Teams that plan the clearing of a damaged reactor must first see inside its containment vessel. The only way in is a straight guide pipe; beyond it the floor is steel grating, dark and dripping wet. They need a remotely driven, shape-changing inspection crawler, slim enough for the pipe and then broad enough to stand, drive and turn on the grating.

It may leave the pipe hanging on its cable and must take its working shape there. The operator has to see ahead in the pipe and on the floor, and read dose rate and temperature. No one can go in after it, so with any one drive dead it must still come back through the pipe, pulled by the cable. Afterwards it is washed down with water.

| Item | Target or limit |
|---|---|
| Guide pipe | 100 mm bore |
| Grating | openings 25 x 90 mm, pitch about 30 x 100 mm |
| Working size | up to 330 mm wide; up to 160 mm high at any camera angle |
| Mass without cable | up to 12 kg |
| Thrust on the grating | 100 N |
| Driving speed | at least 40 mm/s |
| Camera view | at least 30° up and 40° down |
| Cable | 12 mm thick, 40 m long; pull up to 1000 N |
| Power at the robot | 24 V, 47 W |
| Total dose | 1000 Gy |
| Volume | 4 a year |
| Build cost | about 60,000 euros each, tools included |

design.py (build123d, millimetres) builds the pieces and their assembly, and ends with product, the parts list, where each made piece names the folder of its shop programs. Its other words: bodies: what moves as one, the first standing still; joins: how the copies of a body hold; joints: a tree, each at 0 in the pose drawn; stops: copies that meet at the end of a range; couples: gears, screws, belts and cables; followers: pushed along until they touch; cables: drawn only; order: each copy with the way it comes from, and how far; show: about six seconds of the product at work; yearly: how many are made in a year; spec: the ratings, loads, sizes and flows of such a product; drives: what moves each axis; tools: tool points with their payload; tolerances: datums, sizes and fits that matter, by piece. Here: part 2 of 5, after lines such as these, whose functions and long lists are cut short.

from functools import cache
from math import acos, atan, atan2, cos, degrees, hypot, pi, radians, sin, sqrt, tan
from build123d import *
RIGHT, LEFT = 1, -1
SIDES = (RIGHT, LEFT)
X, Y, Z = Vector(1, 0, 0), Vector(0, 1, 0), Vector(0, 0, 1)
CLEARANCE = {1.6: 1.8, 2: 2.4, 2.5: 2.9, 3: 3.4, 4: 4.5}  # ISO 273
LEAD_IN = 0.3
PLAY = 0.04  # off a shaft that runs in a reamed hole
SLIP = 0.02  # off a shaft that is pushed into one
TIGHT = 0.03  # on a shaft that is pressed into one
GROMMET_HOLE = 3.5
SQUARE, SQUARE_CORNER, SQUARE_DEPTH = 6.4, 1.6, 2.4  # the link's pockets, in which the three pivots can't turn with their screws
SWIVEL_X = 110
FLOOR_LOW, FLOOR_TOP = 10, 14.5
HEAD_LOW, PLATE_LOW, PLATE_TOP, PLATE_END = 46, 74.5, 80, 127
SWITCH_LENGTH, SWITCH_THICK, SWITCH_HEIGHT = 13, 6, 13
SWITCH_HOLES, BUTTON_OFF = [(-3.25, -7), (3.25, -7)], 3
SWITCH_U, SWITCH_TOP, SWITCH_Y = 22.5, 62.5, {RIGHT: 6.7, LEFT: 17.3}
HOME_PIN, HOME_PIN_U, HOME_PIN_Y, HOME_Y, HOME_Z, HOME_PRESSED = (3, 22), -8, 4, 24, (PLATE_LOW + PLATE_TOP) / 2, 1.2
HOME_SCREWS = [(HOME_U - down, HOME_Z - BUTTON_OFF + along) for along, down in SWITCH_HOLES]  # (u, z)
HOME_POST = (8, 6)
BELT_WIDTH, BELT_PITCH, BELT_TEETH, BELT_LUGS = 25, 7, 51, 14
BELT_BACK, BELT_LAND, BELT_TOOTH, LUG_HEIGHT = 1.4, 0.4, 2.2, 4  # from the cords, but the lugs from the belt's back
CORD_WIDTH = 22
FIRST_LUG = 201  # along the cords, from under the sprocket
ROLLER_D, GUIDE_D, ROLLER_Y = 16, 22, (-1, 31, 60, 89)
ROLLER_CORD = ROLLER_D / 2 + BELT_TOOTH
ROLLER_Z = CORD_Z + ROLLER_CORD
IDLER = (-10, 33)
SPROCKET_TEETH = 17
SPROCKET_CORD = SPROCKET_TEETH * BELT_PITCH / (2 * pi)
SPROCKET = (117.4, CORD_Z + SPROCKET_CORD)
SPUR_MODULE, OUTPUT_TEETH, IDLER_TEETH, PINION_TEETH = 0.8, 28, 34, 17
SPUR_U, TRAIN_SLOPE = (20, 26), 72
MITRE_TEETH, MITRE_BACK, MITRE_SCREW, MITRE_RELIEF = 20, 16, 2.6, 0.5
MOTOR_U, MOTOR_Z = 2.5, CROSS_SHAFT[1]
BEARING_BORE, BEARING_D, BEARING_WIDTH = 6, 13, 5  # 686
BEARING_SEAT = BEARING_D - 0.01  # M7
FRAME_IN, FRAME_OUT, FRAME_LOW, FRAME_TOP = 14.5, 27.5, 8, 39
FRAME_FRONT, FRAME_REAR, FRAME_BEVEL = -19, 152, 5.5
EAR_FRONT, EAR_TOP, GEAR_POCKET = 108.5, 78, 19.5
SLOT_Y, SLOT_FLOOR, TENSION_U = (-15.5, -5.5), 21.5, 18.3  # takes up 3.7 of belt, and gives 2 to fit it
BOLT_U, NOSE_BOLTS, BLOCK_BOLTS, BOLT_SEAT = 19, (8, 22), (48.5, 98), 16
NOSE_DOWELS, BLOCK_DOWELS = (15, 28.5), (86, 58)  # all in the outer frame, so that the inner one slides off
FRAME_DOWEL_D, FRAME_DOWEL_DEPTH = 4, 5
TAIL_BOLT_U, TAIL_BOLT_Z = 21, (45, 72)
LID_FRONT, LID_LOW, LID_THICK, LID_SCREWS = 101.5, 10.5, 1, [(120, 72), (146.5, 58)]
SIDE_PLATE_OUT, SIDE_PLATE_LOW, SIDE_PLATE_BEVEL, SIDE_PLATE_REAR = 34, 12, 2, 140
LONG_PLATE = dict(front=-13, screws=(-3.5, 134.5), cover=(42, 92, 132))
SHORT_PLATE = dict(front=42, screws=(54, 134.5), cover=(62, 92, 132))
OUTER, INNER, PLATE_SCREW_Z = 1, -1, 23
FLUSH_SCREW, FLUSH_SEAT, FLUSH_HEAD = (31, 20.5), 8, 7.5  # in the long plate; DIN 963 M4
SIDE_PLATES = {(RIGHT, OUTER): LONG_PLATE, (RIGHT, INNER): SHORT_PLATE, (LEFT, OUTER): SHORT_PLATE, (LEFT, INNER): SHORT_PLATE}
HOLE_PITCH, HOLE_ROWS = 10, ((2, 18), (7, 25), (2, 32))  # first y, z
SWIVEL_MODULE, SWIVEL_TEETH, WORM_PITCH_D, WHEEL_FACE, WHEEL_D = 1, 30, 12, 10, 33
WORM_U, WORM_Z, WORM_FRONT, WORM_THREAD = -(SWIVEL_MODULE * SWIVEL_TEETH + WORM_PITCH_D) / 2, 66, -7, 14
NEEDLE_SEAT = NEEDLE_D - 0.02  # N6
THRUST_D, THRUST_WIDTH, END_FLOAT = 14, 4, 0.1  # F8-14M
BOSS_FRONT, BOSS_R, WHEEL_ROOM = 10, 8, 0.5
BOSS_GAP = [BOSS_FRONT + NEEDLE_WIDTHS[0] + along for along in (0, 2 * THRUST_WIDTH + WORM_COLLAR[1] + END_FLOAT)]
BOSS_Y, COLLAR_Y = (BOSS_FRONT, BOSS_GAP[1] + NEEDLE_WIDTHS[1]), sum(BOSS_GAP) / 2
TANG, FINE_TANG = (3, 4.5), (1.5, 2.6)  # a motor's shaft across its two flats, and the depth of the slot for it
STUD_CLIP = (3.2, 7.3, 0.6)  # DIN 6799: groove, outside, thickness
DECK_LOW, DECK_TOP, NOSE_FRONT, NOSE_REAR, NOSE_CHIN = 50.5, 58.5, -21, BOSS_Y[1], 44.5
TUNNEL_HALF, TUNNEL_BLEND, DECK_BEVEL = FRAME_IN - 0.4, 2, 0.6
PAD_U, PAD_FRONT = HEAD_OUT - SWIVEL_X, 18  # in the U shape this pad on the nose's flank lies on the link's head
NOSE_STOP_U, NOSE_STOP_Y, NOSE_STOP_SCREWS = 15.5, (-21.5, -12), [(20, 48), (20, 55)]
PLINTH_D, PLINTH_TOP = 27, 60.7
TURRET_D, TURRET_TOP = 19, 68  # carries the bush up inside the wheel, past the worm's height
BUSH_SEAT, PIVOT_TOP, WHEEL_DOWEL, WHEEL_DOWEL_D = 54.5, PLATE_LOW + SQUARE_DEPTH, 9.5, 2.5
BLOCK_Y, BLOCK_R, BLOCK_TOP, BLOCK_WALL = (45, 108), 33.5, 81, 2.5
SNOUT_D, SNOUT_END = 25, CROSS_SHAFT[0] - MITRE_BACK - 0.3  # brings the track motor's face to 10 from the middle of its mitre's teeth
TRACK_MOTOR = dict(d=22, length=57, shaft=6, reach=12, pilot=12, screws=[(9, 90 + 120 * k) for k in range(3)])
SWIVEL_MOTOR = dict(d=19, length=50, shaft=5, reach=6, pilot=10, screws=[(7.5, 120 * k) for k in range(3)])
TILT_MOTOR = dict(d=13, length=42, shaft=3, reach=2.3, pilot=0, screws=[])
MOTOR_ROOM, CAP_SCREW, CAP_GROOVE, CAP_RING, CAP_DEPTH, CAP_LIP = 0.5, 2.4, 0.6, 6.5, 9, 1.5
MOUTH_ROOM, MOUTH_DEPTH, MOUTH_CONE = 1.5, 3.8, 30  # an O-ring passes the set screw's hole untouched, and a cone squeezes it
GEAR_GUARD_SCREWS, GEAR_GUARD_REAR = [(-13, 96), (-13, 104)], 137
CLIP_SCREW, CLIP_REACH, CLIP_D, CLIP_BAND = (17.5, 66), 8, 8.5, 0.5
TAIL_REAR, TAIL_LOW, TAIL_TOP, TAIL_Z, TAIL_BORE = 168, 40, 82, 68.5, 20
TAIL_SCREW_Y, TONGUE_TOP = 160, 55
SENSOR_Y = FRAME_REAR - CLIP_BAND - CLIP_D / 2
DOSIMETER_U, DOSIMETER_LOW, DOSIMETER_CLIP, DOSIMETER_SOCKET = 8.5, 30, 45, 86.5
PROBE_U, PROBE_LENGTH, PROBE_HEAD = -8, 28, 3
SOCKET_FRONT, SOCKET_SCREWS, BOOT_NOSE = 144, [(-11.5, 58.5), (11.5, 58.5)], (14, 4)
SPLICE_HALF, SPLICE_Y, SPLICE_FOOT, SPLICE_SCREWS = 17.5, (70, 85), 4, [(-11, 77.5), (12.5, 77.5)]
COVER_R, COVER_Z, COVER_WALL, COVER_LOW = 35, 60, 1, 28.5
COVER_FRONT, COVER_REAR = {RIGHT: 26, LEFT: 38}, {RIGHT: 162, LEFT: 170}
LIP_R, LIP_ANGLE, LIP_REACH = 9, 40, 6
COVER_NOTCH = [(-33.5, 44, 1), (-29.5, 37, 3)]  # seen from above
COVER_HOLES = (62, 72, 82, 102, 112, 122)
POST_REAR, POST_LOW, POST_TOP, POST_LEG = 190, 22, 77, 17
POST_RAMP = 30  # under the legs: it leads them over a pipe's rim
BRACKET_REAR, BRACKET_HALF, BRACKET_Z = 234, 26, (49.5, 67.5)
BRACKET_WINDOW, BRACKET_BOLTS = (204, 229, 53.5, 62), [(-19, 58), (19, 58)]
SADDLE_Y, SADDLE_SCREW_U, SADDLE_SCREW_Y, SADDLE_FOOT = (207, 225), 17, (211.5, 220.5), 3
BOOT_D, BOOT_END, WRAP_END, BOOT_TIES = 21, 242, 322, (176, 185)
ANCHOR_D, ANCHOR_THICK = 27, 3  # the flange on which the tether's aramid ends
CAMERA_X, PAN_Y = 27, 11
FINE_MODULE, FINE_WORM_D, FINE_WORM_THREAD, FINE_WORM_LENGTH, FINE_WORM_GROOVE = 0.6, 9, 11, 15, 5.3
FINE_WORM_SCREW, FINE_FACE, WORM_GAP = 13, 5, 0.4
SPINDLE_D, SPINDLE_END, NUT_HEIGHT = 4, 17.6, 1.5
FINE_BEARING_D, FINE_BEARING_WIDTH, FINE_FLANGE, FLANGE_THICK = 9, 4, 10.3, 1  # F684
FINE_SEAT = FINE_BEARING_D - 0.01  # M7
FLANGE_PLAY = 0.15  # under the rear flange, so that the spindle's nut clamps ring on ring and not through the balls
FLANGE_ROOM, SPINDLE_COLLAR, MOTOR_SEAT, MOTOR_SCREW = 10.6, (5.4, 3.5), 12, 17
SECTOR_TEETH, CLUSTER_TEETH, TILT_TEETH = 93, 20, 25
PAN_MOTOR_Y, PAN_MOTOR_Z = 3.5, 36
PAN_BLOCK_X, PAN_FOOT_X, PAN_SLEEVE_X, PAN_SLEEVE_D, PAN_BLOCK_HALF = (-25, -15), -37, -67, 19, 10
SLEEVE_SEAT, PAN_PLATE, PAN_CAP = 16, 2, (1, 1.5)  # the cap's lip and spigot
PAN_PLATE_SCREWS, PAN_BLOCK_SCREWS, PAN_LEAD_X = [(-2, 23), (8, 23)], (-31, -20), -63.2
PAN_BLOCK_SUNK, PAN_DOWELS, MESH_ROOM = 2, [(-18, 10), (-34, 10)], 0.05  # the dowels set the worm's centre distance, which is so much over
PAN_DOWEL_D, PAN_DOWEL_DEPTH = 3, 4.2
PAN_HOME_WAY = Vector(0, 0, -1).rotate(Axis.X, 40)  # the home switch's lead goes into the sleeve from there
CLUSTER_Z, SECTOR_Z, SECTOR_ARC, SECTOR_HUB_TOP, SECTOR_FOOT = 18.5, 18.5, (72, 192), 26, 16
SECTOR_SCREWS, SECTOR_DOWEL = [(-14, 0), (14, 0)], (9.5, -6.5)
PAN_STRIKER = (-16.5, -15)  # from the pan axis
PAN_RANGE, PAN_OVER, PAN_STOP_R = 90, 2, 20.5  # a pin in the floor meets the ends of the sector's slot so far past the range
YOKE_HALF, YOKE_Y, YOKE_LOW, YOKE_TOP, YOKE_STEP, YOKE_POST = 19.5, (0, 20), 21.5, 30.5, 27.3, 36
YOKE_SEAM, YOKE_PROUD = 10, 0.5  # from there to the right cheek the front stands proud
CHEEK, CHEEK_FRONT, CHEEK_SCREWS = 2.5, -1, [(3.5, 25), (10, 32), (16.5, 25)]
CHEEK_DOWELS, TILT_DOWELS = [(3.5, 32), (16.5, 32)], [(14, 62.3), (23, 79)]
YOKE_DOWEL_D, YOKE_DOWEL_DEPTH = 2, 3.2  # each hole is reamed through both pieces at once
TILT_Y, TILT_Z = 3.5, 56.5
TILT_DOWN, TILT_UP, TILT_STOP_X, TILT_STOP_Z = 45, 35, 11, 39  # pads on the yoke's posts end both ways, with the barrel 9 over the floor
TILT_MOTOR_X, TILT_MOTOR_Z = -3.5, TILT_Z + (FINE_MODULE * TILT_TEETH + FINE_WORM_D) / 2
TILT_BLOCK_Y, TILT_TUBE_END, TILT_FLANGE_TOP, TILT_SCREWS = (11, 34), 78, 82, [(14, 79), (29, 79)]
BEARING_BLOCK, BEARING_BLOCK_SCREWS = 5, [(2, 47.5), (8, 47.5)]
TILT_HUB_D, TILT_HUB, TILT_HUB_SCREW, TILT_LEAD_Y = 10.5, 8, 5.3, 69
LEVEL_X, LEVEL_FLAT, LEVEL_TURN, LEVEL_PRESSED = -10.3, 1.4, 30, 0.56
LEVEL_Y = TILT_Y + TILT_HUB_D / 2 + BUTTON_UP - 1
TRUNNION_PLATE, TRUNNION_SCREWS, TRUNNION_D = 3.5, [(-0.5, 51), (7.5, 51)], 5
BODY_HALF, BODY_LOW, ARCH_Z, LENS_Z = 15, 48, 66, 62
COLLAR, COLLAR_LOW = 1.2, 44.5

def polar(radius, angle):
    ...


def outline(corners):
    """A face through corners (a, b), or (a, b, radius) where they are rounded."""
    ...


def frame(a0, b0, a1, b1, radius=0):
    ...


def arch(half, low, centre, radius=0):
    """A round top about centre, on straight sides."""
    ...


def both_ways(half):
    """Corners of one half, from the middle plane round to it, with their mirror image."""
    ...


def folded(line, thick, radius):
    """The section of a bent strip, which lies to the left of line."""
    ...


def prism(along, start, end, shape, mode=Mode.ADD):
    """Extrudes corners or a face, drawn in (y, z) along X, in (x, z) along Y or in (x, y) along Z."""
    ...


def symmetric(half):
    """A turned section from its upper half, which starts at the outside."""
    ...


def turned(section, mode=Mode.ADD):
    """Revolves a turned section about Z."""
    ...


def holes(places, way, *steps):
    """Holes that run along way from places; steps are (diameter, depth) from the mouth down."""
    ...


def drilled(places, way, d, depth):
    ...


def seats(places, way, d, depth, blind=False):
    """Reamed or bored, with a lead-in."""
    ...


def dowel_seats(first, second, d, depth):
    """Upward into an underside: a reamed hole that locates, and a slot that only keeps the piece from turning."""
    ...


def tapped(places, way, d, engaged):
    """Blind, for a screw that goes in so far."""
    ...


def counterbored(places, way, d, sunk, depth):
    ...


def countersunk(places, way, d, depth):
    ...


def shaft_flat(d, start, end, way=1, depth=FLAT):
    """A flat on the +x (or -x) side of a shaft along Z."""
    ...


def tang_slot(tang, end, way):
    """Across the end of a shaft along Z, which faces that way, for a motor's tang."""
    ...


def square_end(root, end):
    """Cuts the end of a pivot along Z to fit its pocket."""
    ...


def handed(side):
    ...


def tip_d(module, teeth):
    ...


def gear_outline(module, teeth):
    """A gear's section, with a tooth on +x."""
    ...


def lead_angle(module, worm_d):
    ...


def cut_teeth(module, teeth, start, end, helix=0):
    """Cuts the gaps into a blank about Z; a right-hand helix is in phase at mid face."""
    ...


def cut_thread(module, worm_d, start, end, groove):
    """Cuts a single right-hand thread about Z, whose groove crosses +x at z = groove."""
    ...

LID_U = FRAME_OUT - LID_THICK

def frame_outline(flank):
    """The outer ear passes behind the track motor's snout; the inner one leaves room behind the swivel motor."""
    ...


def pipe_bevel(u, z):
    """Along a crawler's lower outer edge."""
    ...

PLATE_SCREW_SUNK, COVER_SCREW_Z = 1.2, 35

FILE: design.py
def side_plate(sizes, hand):
    """Brass, with rows of holes; under the cover the top row steps up, and three of it take the cover's screws."""
    with BuildPart() as plate:
        front, screws, cover = sizes["front"], sizes["screws"], sizes["cover"]
        nose = [(front, FRAME_TOP - 13), (front + 8, SIDE_PLATE_LOW, 3)] if sizes is LONG_PLATE else [(front, SIDE_PLATE_LOW, 5)]
        prism(X, FRAME_OUT, SIDE_PLATE_OUT, [
            (front + 7, FRAME_TOP), (front, FRAME_TOP - 7), *nose, (SIDE_PLATE_REAR - 7, SIDE_PLATE_LOW, 3), (SIDE_PLATE_REAR, SIDE_PLATE_LOW + 7, 3),
            (SIDE_PLATE_REAR, FRAME_TOP),
        ])
        chamfer([edge for edge in plate.faces().sort_by(Axis.X)[-1].edges() if edge.center().Z > FRAME_TOP - 5], SIDE_PLATE_BEVEL)
        pipe_bevel(SIDE_PLATE_OUT, SIDE_PLATE_LOW)
        thick = SIDE_PLATE_OUT - FRAME_OUT
        counterbored([(SIDE_PLATE_OUT, y, PLATE_SCREW_Z) for y in screws], -X, 4, PLATE_SCREW_SUNK, thick)
        heads = [(y, PLATE_SCREW_Z) for y in screws]
        if sizes is LONG_PLATE:
            heads.append(FLUSH_SCREW)
            holes([(SIDE_PLATE_OUT, *FLUSH_SCREW)], -X, (FLUSH_SEAT, 0), (CLEARANCE[4], (FLUSH_SEAT - CLEARANCE[4]) / 2), (CLEARANCE[4], thick))
        pattern = [
            (y, z)
            for first, z in HOLE_ROWS for y in range(first, SIDE_PLATE_REAR - 5, HOLE_PITCH)
            if y > front + 8 and all(hypot(y - head[0], z - head[1]) > 6 for head in heads)
        ]
        pattern = [(y, COVER_SCREW_Z if z == HOLE_ROWS[-1][1] and y >= cover[0] else z) for y, z in pattern]
        drilled([(FRAME_OUT, y, z) for y, z in pattern if y not in cover or z != COVER_SCREW_Z], X, 1.8, thick)
        drilled([(FRAME_OUT, y, COVER_SCREW_Z) for y in cover], X, 2.5, thick)
        handed(hand)
    return plate.part


def make_long_side_plate():
    return side_plate(LONG_PLATE, RIGHT)


def make_right_hand_side_plate():
    return side_plate(SHORT_PLATE, RIGHT)


def make_left_hand_side_plate():
    return side_plate(SHORT_PLATE, LEFT)


def make_gear_lid():
    """Shuts the whole gear pocket, behind the side plate's holes too; that plate's rear screw passes through it."""
    with BuildPart() as lid:
        prism(Z, 0, LID_THICK, frame_outline(OUTER))
        prism(Z, 0, LID_THICK, frame(LID_FRONT + 0.2, LID_LOW, FRAME_REAR - 0.5, EAR_TOP + 1, 1), Mode.INTERSECT)
        drilled([(*place, 0) for place in LID_SCREWS], Z, CLEARANCE[2], LID_THICK)
        drilled([(LONG_PLATE["screws"][1], PLATE_SCREW_Z, 0)], Z, CLEARANCE[4], LID_THICK)
    return lid.part


def belt_tunnel(start, end, blend=0):
    prism(Y, start, end, frame(-TUNNEL_HALF, FRAME_TOP - 10, TUNNEL_HALF, DECK_LOW, blend), Mode.SUBTRACT)


def on_frames(bolts, dowels):
    """Tapped holes for both side frames, and the seats of the outer one's dowels."""
    tapped([(way * BOLT_U, y, FRAME_TOP) for way in SIDES for y in bolts], Z, 3, 7)
    dowel_seats(*[(BOLT_U, y, FRAME_TOP) for y in dowels], FRAME_DOWEL_D, FRAME_DOWEL_DEPTH)


def nose(side):
    """Bridges the belt, turns on the pivot and carries the worm."""
    with BuildPart() as deck:
        flank_u, switch_end = WORM_U - BOSS_R, SWITCH_Y[side] + SWITCH_LENGTH / 2 + 1.5
        plan = [
            (NOSE_STOP_U, NOSE_FRONT), (NOSE_STOP_U, NOSE_STOP_Y[1]), (-flank_u, NOSE_STOP_Y[1], 1), (-flank_u, -5, 1), (SWITCH_U, -5),
            (SWITCH_U, switch_end), (FRAME_OUT, switch_end), (FRAME_OUT, NOSE_REAR), (PAD_U, NOSE_REAR), (PAD_U, PAD_FRONT), (flank_u, PAD_FRONT - 5, 8),
            (flank_u, 0, 10), (-18, -19, 4), (-14, NOSE_FRONT, 3),
        ]
        prism(Z, FRAME_TOP, DECK_TOP, plan)
        prism(Z, FRAME_TOP, NOSE_CHIN, frame(-40, NOSE_FRONT, 40, 3), Mode.SUBTRACT)
        prism(X, flank_u, NOSE_STOP_U, [(NOSE_FRONT, DECK_TOP - DECK_BEVEL), (NOSE_FRONT + DECK_BEVEL, DECK_TOP), (NOSE_FRONT, DECK_TOP)], Mode.SUBTRACT)
        belt_tunnel(NOSE_FRONT, NOSE_REAR, TUNNEL_BLEND)
        # the worm's two ears, the front one eased round the wheel
        for outside, inside in zip(BOSS_Y, BOSS_GAP):
            prism(Y, *sorted((outside, inside)), [(WORM_U + u, *rest) for u, *rest in arch(BOSS_R, DECK_TOP, WORM_Z)])
            seats([(WORM_U, outside, WORM_Z)], Y if inside > outside else -Y, NEEDLE_SEAT, abs(inside - outside))
        drilled([(0, 0, DECK_TOP)], Z, WHEEL_D + 2 * WHEEL_ROOM, PLATE_LOW - DECK_TOP)
        turned([(0, DECK_TOP), (PLINTH_D, DECK_TOP), (PLINTH_D, PLINTH_TOP), (TURRET_D, PLINTH_TOP), (TURRET_D, TURRET_TOP), (0, TURRET_TOP)])
        # the home switch's post
        (u, top), seat, (wide, thick) = HOME_SCREWS[1], HOME_Y + SWITCH_THICK / 2, HOME_POST
        prism(Z, DECK_TOP, top + 3, frame(u - wide / 2, seat, u + wide / 2, seat + thick))
        drilled([(u, seat, z) for u, z in HOME_SCREWS], Y, 2, thick)
        holes([(0, 0, DECK_LOW)], Z, (23, 0), (23, BUSH_SEAT - DECK_LOW), (15, BUSH_SEAT - DECK_LOW, LEAD_IN), (15, TURRET_TOP - DECK_LOW))
        on_frames(NOSE_BOLTS, NOSE_DOWELS)
        tapped([(u, NOSE_STOP_Y[1], z) for u, z in NOSE_STOP_SCREWS], Y, 3, 4)
        tapped([(SWITCH_U, SWITCH_Y[side] + along, SWITCH_TOP + down) for along, down in SWITCH_HOLES], -X, 2, 4)
        handed(side)
    return deck.part


def make_right_nose():
    return nose(RIGHT)


def make_left_nose():
    return nose(LEFT)


NOSE_STOP_Z, NOSE_STOP_SUNK, NOSE_STOP_BEVEL = sum(z for u, z in NOSE_STOP_SCREWS) / 2, 3.2, 0.6


def make_nose_stop():
    """About its middle height; turned over, it fits the left nose."""
    with BuildPart() as stop:
        half = NOSE_STOP_Z - NOSE_CHIN + 0.5
        prism(Z, -half, half, frame(NOSE_STOP_U, NOSE_STOP_Y[0], FRAME_OUT, NOSE_STOP_Y[1]))
        chamfer(stop.faces().sort_by(Axis.Y)[0].edges().sort_by(Axis.X)[1:], NOSE_STOP_BEVEL)
        counterbored([(u, NOSE_STOP_Y[0], z - NOSE_STOP_Z) for u, z in NOSE_STOP_SCREWS], Y, 3, NOSE_STOP_SUNK, NOSE_STOP_Y[1] - NOSE_STOP_Y[0])
    return stop.part


def under_cover(low, top, half):
    """A section that follows the cover's arch."""
    with BuildSketch() as section:
        add(outline(arch(BLOCK_R, FRAME_TOP, COVER_Z)))
        add(outline(frame(-half, low, half, top)), mode=Mode.INTERSECT)
    return section.sketch


def motor_block(side):
    """Both gearmotors lie sealed in it, shielded by its walls."""
    with BuildPart() as block:
        front, rear = BLOCK_Y
        prism(Y, front, rear, under_cover(FRAME_TOP, BLOCK_TOP, BLOCK_R))
        belt_tunnel(front, rear)
        prism(Z, FRAME_TOP, NOSE_CHIN, frame(-BLOCK_R, rear - 5.5, BLOCK_R, rear), Mode.SUBTRACT)
        with Locations(Plane((MOTOR_U, rear, MOTOR_Z), z_dir=Y)):
            Cylinder(SNOUT_D / 2, SNOUT_END - rear, align=(Align.CENTER, Align.CENTER, Align.MIN))
        for motor, place, mouth in ((TRACK_MOTOR, track_motor(RIGHT), front), (SWIVEL_MOTOR, swivel_motor(RIGHT), rear)):
            face = Pos(-SWIVEL_X, 0, 0) * place
            (u, y, z), way = face.position, Plane(face).z_dir
            bore, wide, depth = motor["d"] + MOTOR_ROOM, motor["d"] + MOUTH_ROOM, abs(y - mouth)
            holes(
                [(u, mouth, z)], way, (wide + 2 * LEAD_IN, 0), (wide, LEAD_IN), (wide, MOUTH_DEPTH),
                (bore, MOUTH_DEPTH + (wide - bore) / 2 / tan(radians(MOUTH_CONE))), (bore, depth),
            )
            drilled([face.position], way, motor["pilot"], BLOCK_WALL)
            countersunk([(face * Pos(*polar(*screw), BLOCK_WALL)).position for screw in motor["screws"]], -way, 2, BLOCK_WALL)
            drilled([(u, mouth + way.Y * CAP_SCREW, z)], Z, 2, BLOCK_TOP - z)
        on_frames(BLOCK_BOLTS, BLOCK_DOWELS)
        if side == RIGHT:
            tapped([(*CLIP_SCREW, BLOCK_TOP)], -Z, 2.5, 4)
        else:
            tapped([(*place, BLOCK_TOP) for place in GEAR_GUARD_SCREWS], -Z, 2, 3)
            tapped([(*place, BLOCK_TOP) for place in SPLICE_SCREWS], -Z, 2, 4)
        handed(side)
    return block.part


def make_right_motor_block():
    return motor_block(RIGHT)


def make_left_motor_block():
    return motor_block(LEFT)


def cap_grooves(motor):
    """(diameter, from, to) of the set screw's groove and of that for a 1.5 O-ring."""
    bore = motor["d"] + MOTOR_ROOM
    return (bore - 2 * CAP_GROOVE, CAP_SCREW - 1.1, CAP_SCREW + 1.1), (bore - 2.4, CAP_RING - 1, CAP_RING + 1)


def cap_section(motor):
    bore = motor["d"] + MOTOR_ROOM
    d = bore - 0.05
    grooves = [point for low, start, end in cap_grooves(motor) for point in ((d, start), (low, start), (low, end), (d, end))]
    return [(GROMMET_HOLE, -CAP_LIP, 0.3), (bore + 2.2, -CAP_LIP, 0.3), (bore + 2.2, 0), (d, 0), *grooves, (d, CAP_DEPTH, 0.5), (GROMMET_HOLE, CAP_DEPTH)]


def make_track_motor_cap():
    with BuildPart() as cap:
        turned(cap_section(TRACK_MOTOR))
    return cap.part


def make_swivel_motor_cap():
    with BuildPart() as cap:
        turned(cap_section(SWIVEL_MOTOR))
    return cap.part


def make_gear_guard():
    """Carries the left crawler's leads over the mitre gears; on the right one all leads end in their plugs ahead of the teeth."""
    with BuildPart() as guard:
        u, front = GEAR_GUARD_SCREWS[0]
        inner, outer = u - 2.8, MOTOR_U + 2
        prism(Z, 0, LID_THICK, [
            (inner, front - 4, 2), (outer, front - 4, 2), (outer, BLOCK_Y[1] + 10, 10), (outer - 5.5, GEAR_GUARD_REAR, 3),
            (inner, GEAR_GUARD_REAR, 3),
        ])
        drilled([(*place, 0) for place in GEAR_GUARD_SCREWS], Z, CLEARANCE[2], LID_THICK)
    return guard.part


TAIL_SUNK = 2


def tail_block(side):
    """Its tongue lies between the frames and keeps the belt's dirt off the mitre gears."""
    with BuildPart() as block:
        prism(Y, FRAME_REAR, TAIL_REAR, under_cover(TAIL_LOW, TAIL_TOP, FRAME_OUT))
        prism(Z, DECK_LOW, TONGUE_TOP, frame(-FRAME_IN + 0.05, SNOUT_END + 0.5, FRAME_IN - 0.05, FRAME_REAR))
        seats([(0, TAIL_REAR, TAIL_Z)], -Y, TAIL_BORE, TAIL_REAR - FRAME_REAR)
        counterbored([(way * TAIL_BOLT_U, TAIL_REAR, z) for way in SIDES for z in TAIL_BOLT_Z], -Y, 3, TAIL_SUNK, TAIL_REAR - FRAME_REAR)
        drilled([(0, TAIL_SCREW_Y, TAIL_TOP)], -Z, 3, TAIL_TOP - TAIL_Z)
        if side == RIGHT:
            tapped([(u, FRAME_REAR, z) for u, z in SOCKET_SCREWS], Y, 2, 4)
        else:
            tapped([(DOSIMETER_U - CLIP_REACH, FRAME_REAR, DOSIMETER_CLIP)], Y, 2.5, 4)
            for u, d in ((DOSIMETER_U, CLIP_D + 0.3), (PROBE_U, GROMMET_HOLE)):
                drilled([(u, SENSOR_Y, DECK_LOW)], Z, d, TONGUE_TOP - DECK_LOW)
        handed(side)
    return block.part


def make_tail_block():
    return tail_block(RIGHT)


def make_sensor_block():
    return tail_block(LEFT)


def cover_wall(side, spare):
    """The cover's wall about its axis, as (radius, y): the front rim is rolled inward; spare is trimmed off both ends."""
    lip = LIP_R * tan(radians(LIP_ANGLE / 2))
    knee, reach = COVER_FRONT[side] - lip, lip + 0.5 + spare
    rim = (COVER_R - reach * sin(radians(LIP_ANGLE)), knee - reach * cos(radians(LIP_ANGLE)))
    return folded([rim, (COVER_R, knee), (COVER_R, COVER_REAR[side] + spare)], COVER_WALL, LIP_R - COVER_WALL)


def vault(section, low):
    """Carries a section over the cover's arch and down both its sides."""
    with BuildSketch(Plane.XY.offset(COVER_Z)) as wall:
        add(outline(section))
    revolve(wall.sketch, axis=Axis((0, 0, COVER_Z), -Y), revolution_arc=180)
    for way in SIDES:
        prism(Z, low, COVER_Z, [(way * corner[0], *corner[1:]) for corner in section])


def cover_cuts(side):
    """(from u, to u, corners): round the belt at the rear, and above the side plate in front."""
    rear, step, tab = COVER_REAR[side], SIDE_PLATE_REAR - 3, SIDE_PLATES[side, OUTER]["cover"][0] - 10
    wide, under = COVER_R + 1, COVER_LOW - 5
    return [
        (-wide, wide, [
            (step - 9, under), (step - 9, COVER_LOW), (step, COVER_LOW, 4), (step + 2, 44, 8), (rear, 46, 12), (rear, COVER_Z), (rear + 5, COVER_Z),
            (rear + 5, under),
        ]),
        (0, wide, [(tab + 9, under), (tab + 9, COVER_LOW), (tab, COVER_LOW, 4), (tab, FRAME_TOP + 0.5, 1.5), (0, FRAME_TOP + 0.5), (0, under)]),
    ]


def cover(side):
    with BuildPart() as hood:
        vault(cover_wall(side, 2), COVER_LOW)
        rim, rear, wide = COVER_FRONT[side] - LIP_REACH, COVER_REAR[side], COVER_R + 1
        plan = [(wide, rim), (wide, rear), (-wide, rear), (-wide, COVER_NOTCH[0][1]), *COVER_NOTCH, (COVER_NOTCH[1][0] + 4.5, rim)]  # notched round the link
        prism(Z, 0, COVER_Z + wide, plan, Mode.INTERSECT)
        for start, end, corners in cover_cuts(side):
            prism(X, start, end, corners, Mode.SUBTRACT)
        for flank in (OUTER, INNER):
            way, screws = X * flank, SIDE_PLATES[side, flank]["cover"]
            drilled([(0, y, COVER_SCREW_Z) for y in screws], way, CLEARANCE[2.5], COVER_R + 1)
            drilled([(0, y, COVER_SCREW_Z) for y in COVER_HOLES if y not in screws], way, 2, COVER_R + 1)
        handed(side)
    return hood.part


def make_right_cover():
    return cover(RIGHT)


def make_left_cover():
    return cover(LEFT)


# ---------------------------------------------------------------- Track
BELT_WHEELS = [(SPROCKET, SPROCKET_CORD), (IDLER, ROLLER_CORD), ((ROLLER_Y[0], ROLLER_Z), ROLLER_CORD)]


def belt_line(off):
    """The closed line that lies off outside the belt's cords, from under the sprocket up its back."""
    normals = []
    for (a, ra), (b, rb) in zip(BELT_WHEELS, BELT_WHEELS[1:] + BELT_WHEELS[:1]):
        normals.append(degrees(atan2(b[1] - a[1], b[0] - a[0]) - acos((ra - rb) / hypot(b[0] - a[0], b[1] - a[1]))))
    rim = lambda k, angle: Vector(BELT_WHEELS[k % 3][0]) + Vector(polar(BELT_WHEELS[k % 3][1] + off, angle))
    edges = []
    for k, (start, end) in enumerate(zip(normals[-1:] + normals, normals)):
        edges.append(Edge.make_three_point_arc(rim(k, start), rim(k, start + (end - start) % 360 / 2), rim(k, end)))
        edges.append(Edge.make_line(rim(k, end), rim(k + 1, end)))
    return Wire(edges)


def make_belt_cord():
    """It lies on the lands of the mould's core, and sets the belt's length."""
    with BuildPart() as cord:
        with BuildSketch(Plane.YZ):
            add(Face(belt_line(BELT_LAND)))
            add(Face(belt_line(-BELT_LAND)), mode=Mode.SUBTRACT)
        extrude(amount=CORD_WIDTH / 2, both=True)
    return cord.part


def make_belt():
    """Round teeth inside; the lugs outside key into the grating."""
    cords = belt_line(0)
    assert abs(cords.length - BELT_TEETH * BELT_PITCH) < 0.1, "the wheels must stand so that the belt has the sprocket's pitch"

    def spot(along, off):
        at = along / cords.length % 1
        return cords.position_at(at) + cords.tangent_at(at).cross(Z) * off

    with BuildPart() as belt:
        with BuildSketch(Plane.YZ):
            add(Face(belt_line(BELT_BACK)))
            add(Face(belt_line(-BELT_LAND)), mode=Mode.SUBTRACT)
            first, shapes = radians(90 + TRAIN_SLOPE) * SPROCKET_CORD, []
            for middle in [first + k * BELT_PITCH for k in range(BELT_TEETH)]:
                points = [spot(middle - 2, -0.2), spot(middle, -BELT_TOOTH), spot(middle + 2, -0.2)]
                shapes.append(Face(Wire([Edge.make_three_point_arc(*points), Edge.make_line(points[2], points[0])])))
            for middle in [FIRST_LUG + k * cords.length / BELT_LUGS for k in range(BELT_LUGS)]:
                root, tip = spot(middle, 0), spot(middle, BELT_BACK + LUG_HEIGHT)
                across, edges = (tip - root).normalized().cross(Z), []
                for way in SIDES:
                    foot = spot(middle - way * 4.5, BELT_BACK - 0.3)
                    edges += [
                        Edge.make_three_point_arc(tip + across * way * 0.8, spot(middle, BELT_BACK + 1.5) + across * way * 2, foot),
                        Edge.make_line(foot, root),
                    ]
                shapes.append(Face(Wire([*edges, Edge.make_line(tip - across * 0.8, tip + across * 0.8)])))
            add(shapes)
        extrude(amount=BELT_WIDTH / 2, both=True)
        add(make_belt_cord(), mode=Mode.SUBTRACT)
    return belt.part


HUB_U, SPROCKET_D = FRAME_IN - 1.1, 2 * (SPROCKET_CORD - BELT_LAND)
SPROCKET_HALF = BELT_WIDTH / 2
SPROCKET_SECTION = [
    (BEARING_BORE, -HUB_U, LEAD_IN), (8, -HUB_U), (8, -SPROCKET_HALF), (SPROCKET_D, -SPROCKET_HALF), (SPROCKET_D, SPROCKET_HALF), (8, SPROCKET_HALF),
    (8, HUB_U), (BEARING_BORE, HUB_U, LEAD_IN),
]


def make_sprocket():
    with BuildPart() as sprocket:
        turned(SPROCKET_SECTION)
        with PolarLocations(SPROCKET_CORD - 0.2, SPROCKET_TEETH):
            Cylinder(2.25, BELT_WIDTH, mode=Mode.SUBTRACT)
        holes([(0, 0, 0)], X, (4, 0), (4, 11), (4.2, 11), (4.2, SPROCKET_CORD))
    return sprocket.part


IDLER_FLANGE, IDLER_HALF, IDLER_SEAT = 1.2, FRAME_IN - 0.5, FRAME_IN - 0.5 - BEARING_WIDTH
IDLER_SECTION = symmetric([
    (ROLLER_D, IDLER_HALF - IDLER_FLANGE), (21, IDLER_HALF - IDLER_FLANGE), (21, IDLER_HALF, 0.3), (BEARING_SEAT, IDLER_HALF, LEAD_IN),
    (BEARING_SEAT, IDLER_SEAT), (11.5, IDLER_SEAT),
])


def make_idler():
    with BuildPart() as idler:
        turned(IDLER_SECTION)
    return idler.part


IDLER_AXLE_SECTION = symmetric([(8, IDLER_SEAT), (BEARING_BORE, IDLER_SEAT), (BEARING_BORE, SLOT_FLOOR - 0.1, LEAD_IN), (0, SLOT_FLOOR - 0.1)])


def make_idler_axle():
    with BuildPart() as axle:
        turned(IDLER_AXLE_SECTION)
        drilled([(-BEARING_BORE, 0, way * TENSION_U) for way in SIDES], X, 2.5, 2 * BEARING_BORE)
    return axle.part


ROLLER_SECTION = symmetric([(ROLLER_D, SPROCKET_HALF, 0.5), (10, SPROCKET_HALF), (10, FRAME_IN - 0.3), (6, FRAME_IN - 0.3, LEAD_IN)])
GUIDE_ROLLER_SECTION = symmetric([
    (ROLLER_D, IDLER_HALF - IDLER_FLANGE), (GUIDE_D, IDLER_HALF - IDLER_FLANGE), (GUIDE_D, IDLER_HALF, 0.3), (10, IDLER_HALF), *ROLLER_SECTION[-2:],
])
ROLLER_AXLE_SECTION = symmetric([(6 - PLAY, FRAME_IN), (5 - SLIP, FRAME_IN), (5 - SLIP, FRAME_IN + 4, LEAD_IN), (0, FRAME_IN + 4)])


def make_roller():
    with BuildPart() as roller:
        turned(ROLLER_SECTION)
    return roller.part


def make_guide_roller():
    """Its flanges keep the ground run on its line when the robot skids round."""
    with BuildPart() as roller:
        turned(GUIDE_ROLLER_SECTION)
    return roller.part


def make_roller_axle():
    with BuildPart() as axle:
        turned(ROLLER_AXLE_SECTION)
    return axle.part


GEAR_JOURNAL, CROSS_FLAT = (-FRAME_IN - BEARING_WIDTH, FRAME_IN - 1 + BEARING_WIDTH), MOTOR_U - MITRE_BACK + MITRE_SCREW


def gear_shaft_section(teeth):
    """A spur gear cut on its shaft; z is the crawler's u."""
    d, (end, shoulder) = tip_d(SPUR_MODULE, teeth), GEAR_JOURNAL
    return [
        (0, end), (BEARING_BORE, end, LEAD_IN), (BEARING_BORE, shoulder), (8, shoulder), (8, SPUR_U[0], 0.6), (d, SPUR_U[0]), (d, SPUR_U[1]),
        (0, SPUR_U[1]),
    ]

def gear_shaft(teeth, flat, way):
    with BuildPart() as shaft:
        turned(gear_shaft_section(teeth))
        cut_teeth(SPUR_MODULE, teeth, *SPUR_U)
        shaft_flat(BEARING_BORE, flat - 2.25, flat + 2.25, way)
    return shaft.part


def make_output_shaft():
    return gear_shaft(OUTPUT_TEETH, 0, 1)


def make_cross_shaft():
    return gear_shaft(PINION_TEETH, CROSS_FLAT, -1)


IDLER_GEAR_D = tip_d(SPUR_MODULE, IDLER_TEETH)
IDLER_GEAR_SECTION = [(5, SPUR_U[0], LEAD_IN), (IDLER_GEAR_D, SPUR_U[0]), (IDLER_GEAR_D, SPUR_U[1]), (5, SPUR_U[1], LEAD_IN)]
GEAR_PIN_SECTION = [
    (0, FRAME_IN + 0.2), (6 + TIGHT, FRAME_IN + 0.2, 0.5), (6 + TIGHT, GEAR_POCKET), (9, GEAR_POCKET), (9, SPUR_U[0] - 0.05),
    (5 - PLAY, SPUR_U[0] - 0.05), (5 - PLAY, LID_U - 0.2, LEAD_IN), (0, LID_U - 0.2),
]


def make_idler_gear():
    with BuildPart() as gear:
        prism(Z, *SPUR_U, gear_outline(SPUR_MODULE, IDLER_TEETH))
        turned(IDLER_GEAR_SECTION, Mode.INTERSECT)
    return gear.part


def make_gear_pin():
    with BuildPart() as pin:
        turned(GEAR_PIN_SECTION)
    return pin.part


# ---------------------------------------------------------------- Tether anchor on the right tail
POST_SUNK, BRACKET_SUNK = 9, 4.5


def make_tail_post():
    with BuildPart() as post:
        cradle = BOOT_D / 2 + 2
        half = [
            (POST_LEG, TAIL_LOW, 5.5), (POST_LEG, POST_LOW, 2), (FRAME_OUT, POST_LOW, 2), (FRAME_OUT, POST_TOP, 2), (cradle, POST_TOP, 1),
            (cradle, TAIL_Z - cradle, cradle),
        ]
        prism(Y, TAIL_REAR, POST_REAR, both_ways(half))
        rise = (POST_REAR - TAIL_REAR) * tan(radians(POST_RAMP))
        prism(X, -FRAME_OUT, FRAME_OUT, [(TAIL_REAR, POST_LOW), (POST_REAR, POST_LOW), (POST_REAR, POST_LOW + rise)], Mode.SUBTRACT)
        drilled([(0, TAIL_REAR, TAIL_Z)], Y, ANCHOR_D + 0.5, ANCHOR_THICK + 0.05)  # traps the tether's anchor
        counterbored([(way * TAIL_BOLT_U, POST_REAR, z) for way in SIDES for z in TAIL_BOLT_Z], -Y, 3, POST_SUNK, POST_REAR - TAIL_REAR)
        counterbored([(u, TAIL_REAR, z) for u, z in BRACKET_BOLTS], Y, 4, BRACKET_SUNK, POST_REAR - TAIL_REAR)
    return post.part


SADDLE_SCREWS = [(way * SADDLE_SCREW_U, y) for way in SIDES for y in SADDLE_SCREW_Y]


def make_tether_bracket():
    with BuildPart() as bracket:
        prism(Z, *BRACKET_Z, [
            (-BRACKET_HALF, POST_REAR), (BRACKET_HALF, POST_REAR), (BRACKET_HALF, BRACKET_REAR, 2), (-BRACKET_HALF, BRACKET_REAR, 2),
        ])
        drilled([(0, POST_REAR, TAIL_Z)], Y, BOOT_D, BRACKET_REAR - POST_REAR)
        y0, y1, z0, z1 = BRACKET_WINDOW
        for start in (-BRACKET_HALF, BRACKET_HALF - 13):
            prism(X, start, start + 13, frame(y0, z0, y1, z1, 2.2), Mode.SUBTRACT)
        tapped([(u, POST_REAR, z) for u, z in BRACKET_BOLTS], Y, 4, 7.5)
        drilled([(u, y, BRACKET_Z[1]) for u, y in SADDLE_SCREWS], -Z, 3, BRACKET_Z[1] - z1)
    return bracket.part


def make_tether_saddle():
    """Squeezes the tether's boot by 0.6."""
    with BuildPart() as saddle:
        inner, low = BOOT_D / 2, BRACKET_Z[1]
        top, end = TAIL_Z + inner - 0.6, SADDLE_SCREW_U + 4
        with BuildSketch(Plane.XZ.offset(-SADDLE_Y[1])) as section:
            with Locations((0, top - inner)):
                Circle(inner + 2)
            add(outline(frame(-end, low, end, low + SADDLE_FOOT)))
            with Locations((0, top - inner)):
                Circle(inner, mode=Mode.SUBTRACT)
            add(outline(frame(-end, low, end, top + 3)), mode=Mode.INTERSECT)
            fillet([corner for corner in section.vertices() if corner.Y > low + 1 and inner < abs(corner.X) < end - 1], 2.2)
        extrude(amount=SADDLE_Y[1] - SADDLE_Y[0])
        drilled([(u, y, low) for u, y in SADDLE_SCREWS], Z, CLEARANCE[3], SADDLE_FOOT)
    return saddle.part


# ---------------------------------------------------------------- Pan drive
def make_pan_block():
    with BuildPart() as block:
        front, rear, top = PAN_MOTOR_Y - PAN_BLOCK_HALF, PAN_MOTOR_Y + PAN_BLOCK_HALF, PAN_MOTOR_Z + PAN_BLOCK_HALF
        prism(X, *PAN_BLOCK_X, [(front, FLOOR_TOP), (rear, FLOOR_TOP), (rear, top - 5), (rear - 5, top), (front + 5, top), (front, top - 5)])
        prism(Z, FLOOR_TOP, FLOOR_TOP + 5.5, frame(PAN_FOOT_X, front, PAN_BLOCK_X[0], rear))
        seats([(PAN_BLOCK_X[0], PAN_MOTOR_Y, PAN_MOTOR_Z)], X, SLEEVE_SEAT, PAN_BLOCK_X[1] - PAN_BLOCK_X[0])
        tapped([(PAN_BLOCK_X[1], y, z) for y, z in PAN_PLATE_SCREWS], -X, 2.5, 4)
        tapped([(PAN_BLOCK_SCREWS[1], PAN_MOTOR_Y, FLOOR_TOP)], Z, 3, 5.5)
        drilled([(PAN_BLOCK_SCREWS[0], PAN_MOTOR_Y, FLOOR_TOP)], Z, 3, 5.5)
        dowel_seats(*[(*place, FLOOR_TOP) for place in PAN_DOWELS], PAN_DOWEL_D, PAN_DOWEL_DEPTH)
    return block.part


CAMERA_MOTOR_BORE, BEARINGS_END = TILT_MOTOR["d"] + 0.1, 2 * FINE_BEARING_WIDTH
REAR_SHOULDER = BEARINGS_END - FLANGE_THICK - FLANGE_PLAY


def worm_bore(length):
    """(diameter, depth) from a housing's face: the bearings' seat, the spindle's collar, and the motor, which goes in from the rear."""
    front, rear, lead = FLANGE_THICK, REAR_SHOULDER, 2 * LEAD_IN
    return [
        (FLANGE_ROOM + lead, 0), (FLANGE_ROOM, LEAD_IN), (FLANGE_ROOM, front), (FINE_BEARING_D + lead, front), (FINE_SEAT, front + LEAD_IN),
        (FINE_SEAT, rear - LEAD_IN), (FINE_BEARING_D + lead, rear), (FLANGE_ROOM, rear), (FLANGE_ROOM, MOTOR_SEAT), (CAMERA_MOTOR_BORE, MOTOR_SEAT),
        (CAMERA_MOTOR_BORE, length - LEAD_IN), (CAMERA_MOTOR_BORE + lead, length),
    ]


SLEEVE_LENGTH, SLEEVE_SPIGOT = PAN_BLOCK_X[1] - PAN_SLEEVE_X, PAN_BLOCK_X[1] - PAN_BLOCK_X[0]
PAN_SLEEVE_SECTION = [
    (PAN_SLEEVE_D, -SLEEVE_LENGTH, 0.3), (PAN_SLEEVE_D, -SLEEVE_SPIGOT), (SLEEVE_SEAT + TIGHT, -SLEEVE_SPIGOT), (SLEEVE_SEAT + TIGHT, 0, LEAD_IN),
    *[(d, -depth) for d, depth in worm_bore(SLEEVE_LENGTH)],
]


def make_pan_sleeve():
    with BuildPart() as sleeve:
        turned(PAN_SLEEVE_SECTION)
        for way in (Y, PAN_HOME_WAY):  # for the motor's lead and the home switch's
            drilled([(0, 0, PAN_LEAD_X - PAN_BLOCK_X[1])], Vector(way.Y, way.Z, 0), GROMMET_HOLE, PAN_SLEEVE_D)
        drilled([(0, 0, -MOTOR_SCREW)], X, 2, PAN_SLEEVE_D)
    return sleeve.part


PAN_CAP_SECTION = [
    (0, -PAN_CAP[0]), (PAN_SLEEVE_D, -PAN_CAP[0], 0.4), (PAN_SLEEVE_D, 0), (CAMERA_MOTOR_BORE - 0.08, 0), (CAMERA_MOTOR_BORE - 0.08, PAN_CAP[1]),
    (0, PAN_CAP[1]),
]


def make_pan_cap():
    with BuildPart() as cap:
        turned(PAN_CAP_SECTION)
    return cap.part


def make_pan_motor_plate():
    """Shields the spindle's front bearing, and fits closely round the worm; the sleeve is sealed without it."""
    with BuildPart() as plate:
        (y0, z), (y1, _) = PAN_PLATE_SCREWS
        prism(
            X, PAN_BLOCK_X[1], PAN_BLOCK_X[1] + PAN_PLATE,
            [(y0 - 3.5, z - 3, 2), (y1 + 3, z - 3, 2), (y1 + 3, PAN_MOTOR_Z + 8.5, 7.5), (PAN_MOTOR_Y - 7.5, PAN_MOTOR_Z + 8.5, 7.5)],
        )
        drilled([(PAN_BLOCK_X[1], PAN_MOTOR_Y, PAN_MOTOR_Z)], X, FLANGE_ROOM + 0.4, PAN_PLATE)
        drilled([(PAN_BLOCK_X[1], *place) for place in PAN_PLATE_SCREWS], X, CLEARANCE[2.5], PAN_PLATE)
    return plate.part


FINE_WORM_TIP = FINE_WORM_D + 2 * FINE_MODULE
FINE_WORM_SECTION = [
    (SPINDLE_D, -WORM_GAP, LEAD_IN), (SPINDLE_COLLAR[0], -WORM_GAP), (SPINDLE_COLLAR[0], 0), (FINE_WORM_TIP, 0, 0.3), (FINE_WORM_TIP, FINE_WORM_THREAD, 0.3),
    (7.2, FINE_WORM_THREAD), (7.2, FINE_WORM_LENGTH, 0.5), (SPINDLE_D, FINE_WORM_LENGTH, LEAD_IN),
]


def make_camera_worm():
    with BuildPart() as worm:
        turned(FINE_WORM_SECTION)
        drilled([(0, 0, FINE_WORM_SCREW)], -X, 2, 4)
        cut_thread(FINE_MODULE, FINE_WORM_D, 0, FINE_WORM_THREAD, FINE_WORM_GROOVE)
    return worm.part


NUT_SEAT, SPINDLE_HEEL = WORM_GAP + FINE_WORM_LENGTH, -BEARINGS_END - SPINDLE_COLLAR[1]
SPINDLE_RELIEF, SPINDLE_FLAT = (2.3, NUT_SEAT - 1.2, NUT_SEAT), WORM_GAP + FINE_WORM_SCREW - 2  # diameter, from, to; from
SPINDLE_SECTION = [
    (0, SPINDLE_HEEL), (SPINDLE_COLLAR[0], SPINDLE_HEEL, 0.2), (SPINDLE_COLLAR[0], -BEARINGS_END), (SPINDLE_D, -BEARINGS_END), (SPINDLE_D, 0),
    (SPINDLE_D - SLIP, WORM_GAP), (SPINDLE_D - SLIP, SPINDLE_RELIEF[1]), SPINDLE_RELIEF[:2], SPINDLE_RELIEF[::2], (3, NUT_SEAT), (3, SPINDLE_END, 0.2),
    (0, SPINDLE_END),
]


def make_worm_spindle():
    """From its housing's face; the nut on its M3 end draws worm and inner rings against its collar."""
    with BuildPart() as spindle:
        turned(SPINDLE_SECTION)
        holes([(0, 0, SPINDLE_END)], -Z, (1.2, 0), (0, 1))  # centre hole
        shaft_flat(SPINDLE_D, SPINDLE_FLAT, NUT_SEAT, -1)
        tang_slot(FINE_TANG, SPINDLE_HEEL, -1)
    return spindle.part


CLUSTER_D, FINE_HELIX = tip_d(FINE_MODULE, CLUSTER_TEETH), lead_angle(FINE_MODULE, FINE_WORM_D)
CLUSTER_PINION, CLUSTER_WHEEL = (CLUSTER_Z, YOKE_LOW + 0.5), (PAN_MOTOR_Z - FINE_FACE / 2, PAN_MOTOR_Z + FINE_FACE / 2)
CLUSTER_SECTION = [
    (4, CLUSTER_Z, LEAD_IN), (CLUSTER_D, CLUSTER_Z), (CLUSTER_D, CLUSTER_PINION[1]), (8, CLUSTER_PINION[1]), (8, CLUSTER_WHEEL[0]),
    (CLUSTER_D, CLUSTER_WHEEL[0]), (CLUSTER_D, CLUSTER_WHEEL[1]), (4, CLUSTER_WHEEL[1]),
]
STUD_GROOVE, STUD_GROOVE_D, STUD_GROOVE_WIDTH = CLUSTER_WHEEL[1] + END_FLOAT, STUD_CLIP[0], STUD_CLIP[2] + 0.05
STUD_SECTION = [
    (0, FLOOR_LOW), (7, FLOOR_LOW), (7, FLOOR_LOW + 1), (5 + TIGHT, FLOOR_LOW + 1), (5 + TIGHT, CLUSTER_Z - 0.05, 0.2), (4 - PLAY, CLUSTER_Z - 0.05),
    (4 - PLAY, STUD_GROOVE), (STUD_GROOVE_D, STUD_GROOVE), (STUD_GROOVE_D, STUD_GROOVE + STUD_GROOVE_WIDTH),
    (4 - PLAY, STUD_GROOVE + STUD_GROOVE_WIDTH), (4 - PLAY, STUD_GROOVE + 2, 0.2), (0, STUD_GROOVE + 2),
]


def make_cluster_gear():
    """The pan worm's wheel above, the sector's pinion below."""
    with BuildPart() as cluster:
        turned(CLUSTER_SECTION)
        cut_teeth(FINE_MODULE, CLUSTER_TEETH, *CLUSTER_PINION)
        cut_teeth(FINE_MODULE, CLUSTER_TEETH, *CLUSTER_WHEEL, FINE_HELIX)
        seats([(0, 0, CLUSTER_Z)], Z, 4, CLUSTER_WHEEL[1] - CLUSTER_Z)
    return cluster.part


def make_cluster_stud():
    with BuildPart() as stud:
        turned(STUD_SECTION)
    return stud.part


SECTOR_D = tip_d(FINE_MODULE, SECTOR_TEETH)
SECTOR_BORE, SECTOR_HUB = 10, 13
SECTOR_SECTION = [
    (SECTOR_BORE, FLOOR_TOP + 0.03, LEAD_IN), (SECTOR_FOOT, FLOOR_TOP + 0.03, 0.3), (SECTOR_FOOT, SECTOR_Z), (SECTOR_D, SECTOR_Z), (SECTOR_D, YOKE_LOW),
    (SECTOR_HUB - SLIP, YOKE_LOW), (SECTOR_HUB - SLIP, SECTOR_HUB_TOP, LEAD_IN), (SECTOR_BORE, SECTOR_HUB_TOP, LEAD_IN),
]


def make_pan_sector(teeth=True):
    """Flat in front, where the camera looks down."""
    with BuildPart() as sector:
        turned(SECTOR_SECTION)
        first, last = (polar(SECTOR_D / 2 + 1, angle) for angle in SECTOR_ARC)
        prism(Z, FLOOR_LOW, SECTOR_HUB_TOP, [
            first, (-SECTOR_D, first[1] + 5), (-SECTOR_D, last[1]), last, (-10, -10.5, 3), (14, -10.5, 2), (17.5, -3, 3), (17.5, 3, 3),
        ], Mode.INTERSECT)
        if teeth:
            prism(Z, FLOOR_LOW, SECTOR_HUB_TOP, gear_outline(FINE_MODULE, SECTOR_TEETH), Mode.INTERSECT)
        with BuildSketch(Plane.XY.offset(SECTOR_Z)) as slot:  # for the stop pin
            turn = PAN_OVER - 0.5  # the slot is 0.4 wider than the pin
            SlotArc(Edge.make_circle(PAN_STOP_R, start_angle=180 - PAN_RANGE - turn, end_angle=180 + turn), 3.4)
        extrude(slot.sketch, amount=YOKE_LOW - SECTOR_Z, mode=Mode.SUBTRACT)
        countersunk([(*place, SECTOR_Z) for place in SECTOR_SCREWS], Z, 2.5, YOKE_LOW - SECTOR_Z)
        seats([(*SECTOR_DOWEL, YOKE_LOW)], -Z, 2, 2, blind=True)
    return sector.part


PAN_PIVOT_LOW = FLOOR_TOP - SQUARE_DEPTH + 0.2
PAN_PIVOT_SECTION = [
    (0, PAN_PIVOT_LOW), (8, PAN_PIVOT_LOW), (8, FLOOR_TOP), (SECTOR_BORE - PLAY, FLOOR_TOP),
    (SECTOR_BORE - PLAY, SECTOR_HUB_TOP + 0.05), (SECTOR_HUB - 1, SECTOR_HUB_TOP + 0.05), (SECTOR_HUB - 1, SECTOR_HUB_TOP + 1.8, 0.5),
    (0, SECTOR_HUB_TOP + 1.8),
]


def make_pan_pivot():
    with BuildPart() as pivot:
        turned(PAN_PIVOT_SECTION)
        square_end(FLOOR_TOP, PAN_PIVOT_LOW)
        tapped([(0, 0, PAN_PIVOT_LOW)], Z, 4, 7)
    return pivot.part


# ---------------------------------------------------------------- Yoke and tilt drive, about the camera's middle plane
def tilt_stop(angle, underside):
    """How far from the tilt axis an underside at that height, tilted by angle, comes down to the pads."""
    return ((TILT_Z - TILT_STOP_Z) * cos(radians(angle)) - (TILT_Z - underside)) / sin(radians(angle))


def make_yoke_base():
    with BuildPart() as base:
        post, (x, y) = YOKE_HALF - 4, (PAN_STRIKER[0], PAN_Y + PAN_STRIKER[1])
        prism(Y, *YOKE_Y, both_ways([(YOKE_HALF, YOKE_LOW), (YOKE_HALF, YOKE_POST), (post, YOKE_POST), (post, YOKE_TOP)]))
        prism(Y, YOKE_Y[0] - YOKE_PROUD, YOKE_Y[0], [
            (YOKE_SEAM, YOKE_LOW), (YOKE_HALF, YOKE_LOW), (YOKE_HALF, YOKE_POST), (post, YOKE_POST), (post, YOKE_TOP), (YOKE_SEAM, YOKE_TOP),
        ])
        prism(Z, YOKE_STEP, YOKE_TOP, frame(-post, PAN_Y + 2, post, YOKE_Y[1]), Mode.SUBTRACT)  # room for the camera's tail
        front, rear = TILT_Y - tilt_stop(TILT_DOWN, COLLAR_LOW), TILT_Y + tilt_stop(TILT_UP, BODY_LOW)
        for way in SIDES:
            prism(Z, YOKE_STEP, TILT_STOP_Z, frame(way * TILT_STOP_X, front, way * YOKE_HALF, rear))
        prism(Z, YOKE_LOW, YOKE_TOP, [(x - 3, YOKE_Y[0]), (x - 3, y - 3, 2), (x + 3, y - 3, 2), (x + 3, YOKE_Y[0])])
        seats([(0, PAN_Y, YOKE_LOW)], Z, SECTOR_HUB, YOKE_TOP - YOKE_LOW)
        tapped([(x, y, YOKE_LOW)], Z, 2, 4)
        tapped([(x, PAN_Y + y, YOKE_LOW) for x, y in SECTOR_SCREWS], Z, 2.5, 3)
        seats([(SECTOR_DOWEL[0], PAN_Y + SECTOR_DOWEL[1], YOKE_LOW)], Z, 2, 4.2, blind=True)
        for way in SIDES:
            tapped([(way * YOKE_HALF, *place) for place in CHEEK_SCREWS], -X * way, 2.5, 3.5)
            seats([(way * YOKE_HALF, *place) for place in CHEEK_DOWELS], -X * way, YOKE_DOWEL_D, YOKE_DOWEL_DEPTH, blind=True)
    return base.part


def make_right_cheek():
    with BuildPart() as cheek:
        x0, x1 = YOKE_HALF, YOKE_HALF + CHEEK
        prism(X, x0, x1, [(CHEEK_FRONT, YOKE_LOW, 1.5), (YOKE_Y[1], YOKE_LOW, 1.5), (YOKE_Y[1], TILT_Z + 5.5, 12), (CHEEK_FRONT, TILT_Z + 5.5, 4.5)])
        seats([(x0, TILT_Y, TILT_Z)], X, TRUNNION_D, CHEEK)
        seats([(x0, *place) for place in CHEEK_DOWELS], X, YOKE_DOWEL_D, CHEEK)
        drilled([(x0, *place) for place in CHEEK_SCREWS], X, CLEARANCE[2.5], CHEEK)
    return cheek.part


def make_left_cheek():
    with BuildPart() as cheek:
        x0, x1, rear = -YOKE_HALF - CHEEK, -YOKE_HALF, TILT_BLOCK_Y[1] - 1
        prism(X, x0, x1, [
            (CHEEK_FRONT, YOKE_LOW, 1.5), (YOKE_Y[1], YOKE_LOW, 1.5), (YOKE_Y[1], TILT_Z + 2, 6), (rear, TILT_MOTOR_Z + 3, 3),
            (rear, TILT_FLANGE_TOP, 2), (TILT_BLOCK_Y[0] - 2, TILT_FLANGE_TOP, 2), (CHEEK_FRONT - 1, TILT_Z + 5, 5), (CHEEK_FRONT - 1, TILT_Z - 8, 5),
        ])
        seats([(x0, TILT_Y, TILT_Z)], X, 7, CHEEK)
        seats([(x0, *place) for place in CHEEK_DOWELS + TILT_DOWELS], X, YOKE_DOWEL_D, CHEEK)
        drilled([(x0, *place) for place in CHEEK_SCREWS], X, CLEARANCE[2.5], CHEEK)
        drilled([(x0, *place) for place in TILT_SCREWS], X, CLEARANCE[2], CHEEK)
        drilled([(x0, *place) for place in BEARING_BLOCK_SCREWS], X, 2, CHEEK)
    return cheek.part


BLOCK_OUT, BEARING_BLOCK_SUNK = -YOKE_HALF - CHEEK - BEARING_BLOCK, 1.5
LEVEL_SEAT, LEVEL_Z = LEVEL_X + SWITCH_THICK / 2 - CAMERA_X, TILT_Z - BUTTON_OFF
LEVEL_SCREWS = [(LEVEL_Y - down, LEVEL_Z + along) for along, down in SWITCH_HOLES]


def make_bearing_block():
    with BuildPart() as block:
        rear, low, top = LEVEL_SCREWS[0][0] + 2.5, LEVEL_Z - 6, LEVEL_Z + 6
        prism(X, BLOCK_OUT, -YOKE_HALF - CHEEK, [
            (-7, 44.5, 0.5), (11.5, 44.5, 0.5), (rear - 5, low), (rear, low, 1), (rear, top, 1), (10, top, 3.2), (8, TILT_Z + 6, 2), (0, TILT_Z + 6, 2),
            (-7, 51),
        ])
        prism(X, LEVEL_SEAT, BLOCK_OUT, frame(rear - 5, low, rear, top, 1))  # for the level switch
        tapped([(LEVEL_SEAT, *place) for place in LEVEL_SCREWS], X, 2, 4)
        seats([(BLOCK_OUT, TILT_Y, TILT_Z)], X, 7, BEARING_BLOCK)
        counterbored([(BLOCK_OUT, *place) for place in BEARING_BLOCK_SCREWS], X, 2, BEARING_BLOCK_SUNK, BEARING_BLOCK)
    return block.part


TILT_BUSH_SECTION = [
    (TRUNNION_D, -0.8), (9, -0.8), (9, 0), (7 + TIGHT, 0), (7 + TIGHT, BEARING_BLOCK + CHEEK, LEAD_IN), (TRUNNION_D, BEARING_BLOCK + CHEEK, LEAD_IN),
]


def make_tilt_bush():
    with BuildPart() as bush:
        turned(TILT_BUSH_SECTION)
    return bush.part


TILT_WHEEL_D = tip_d(FINE_MODULE, TILT_TEETH)
TILT_WHEEL_SECTION = [
    (TRUNNION_D, -FINE_FACE / 2, LEAD_IN), (TILT_WHEEL_D, -FINE_FACE / 2), (TILT_WHEEL_D, FINE_FACE / 2), (TILT_HUB_D, FINE_FACE / 2),
    (TILT_HUB_D, TILT_HUB, 0.4), (TRUNNION_D, TILT_HUB),
]


def make_tilt_wheel(teeth=True):
    with BuildPart() as wheel:
        turned(TILT_WHEEL_SECTION)
        if teeth:
            cut_teeth(FINE_MODULE, TILT_TEETH, -FINE_FACE / 2, FINE_FACE / 2, FINE_HELIX)
        flat = outline(frame(TILT_HUB_D / 2 - LEVEL_FLAT, -TILT_HUB_D, TILT_HUB_D, TILT_HUB_D))
        prism(Z, FINE_FACE / 2, TILT_HUB, Rot(0, 0, 180 + LEVEL_TURN) * flat, Mode.SUBTRACT)
        seats([(0, 0, -FINE_FACE / 2)], Z, TRUNNION_D, FINE_FACE)
        drilled([(0, 0, TILT_HUB_SCREW)], X, 2.5, 6)
    return wheel.part


TILT_TUBE_D, TILT_BLOCK_HALF, TILT_LENGTH = 15.6, 8.5, TILT_TUBE_END - TILT_BLOCK_Y[0]
TILT_TUBE_SECTION = [(0, TILT_BLOCK_Y[0]), (TILT_TUBE_D, TILT_BLOCK_Y[0]), (TILT_TUBE_D, TILT_TUBE_END, 0.4), (0, TILT_TUBE_END)]
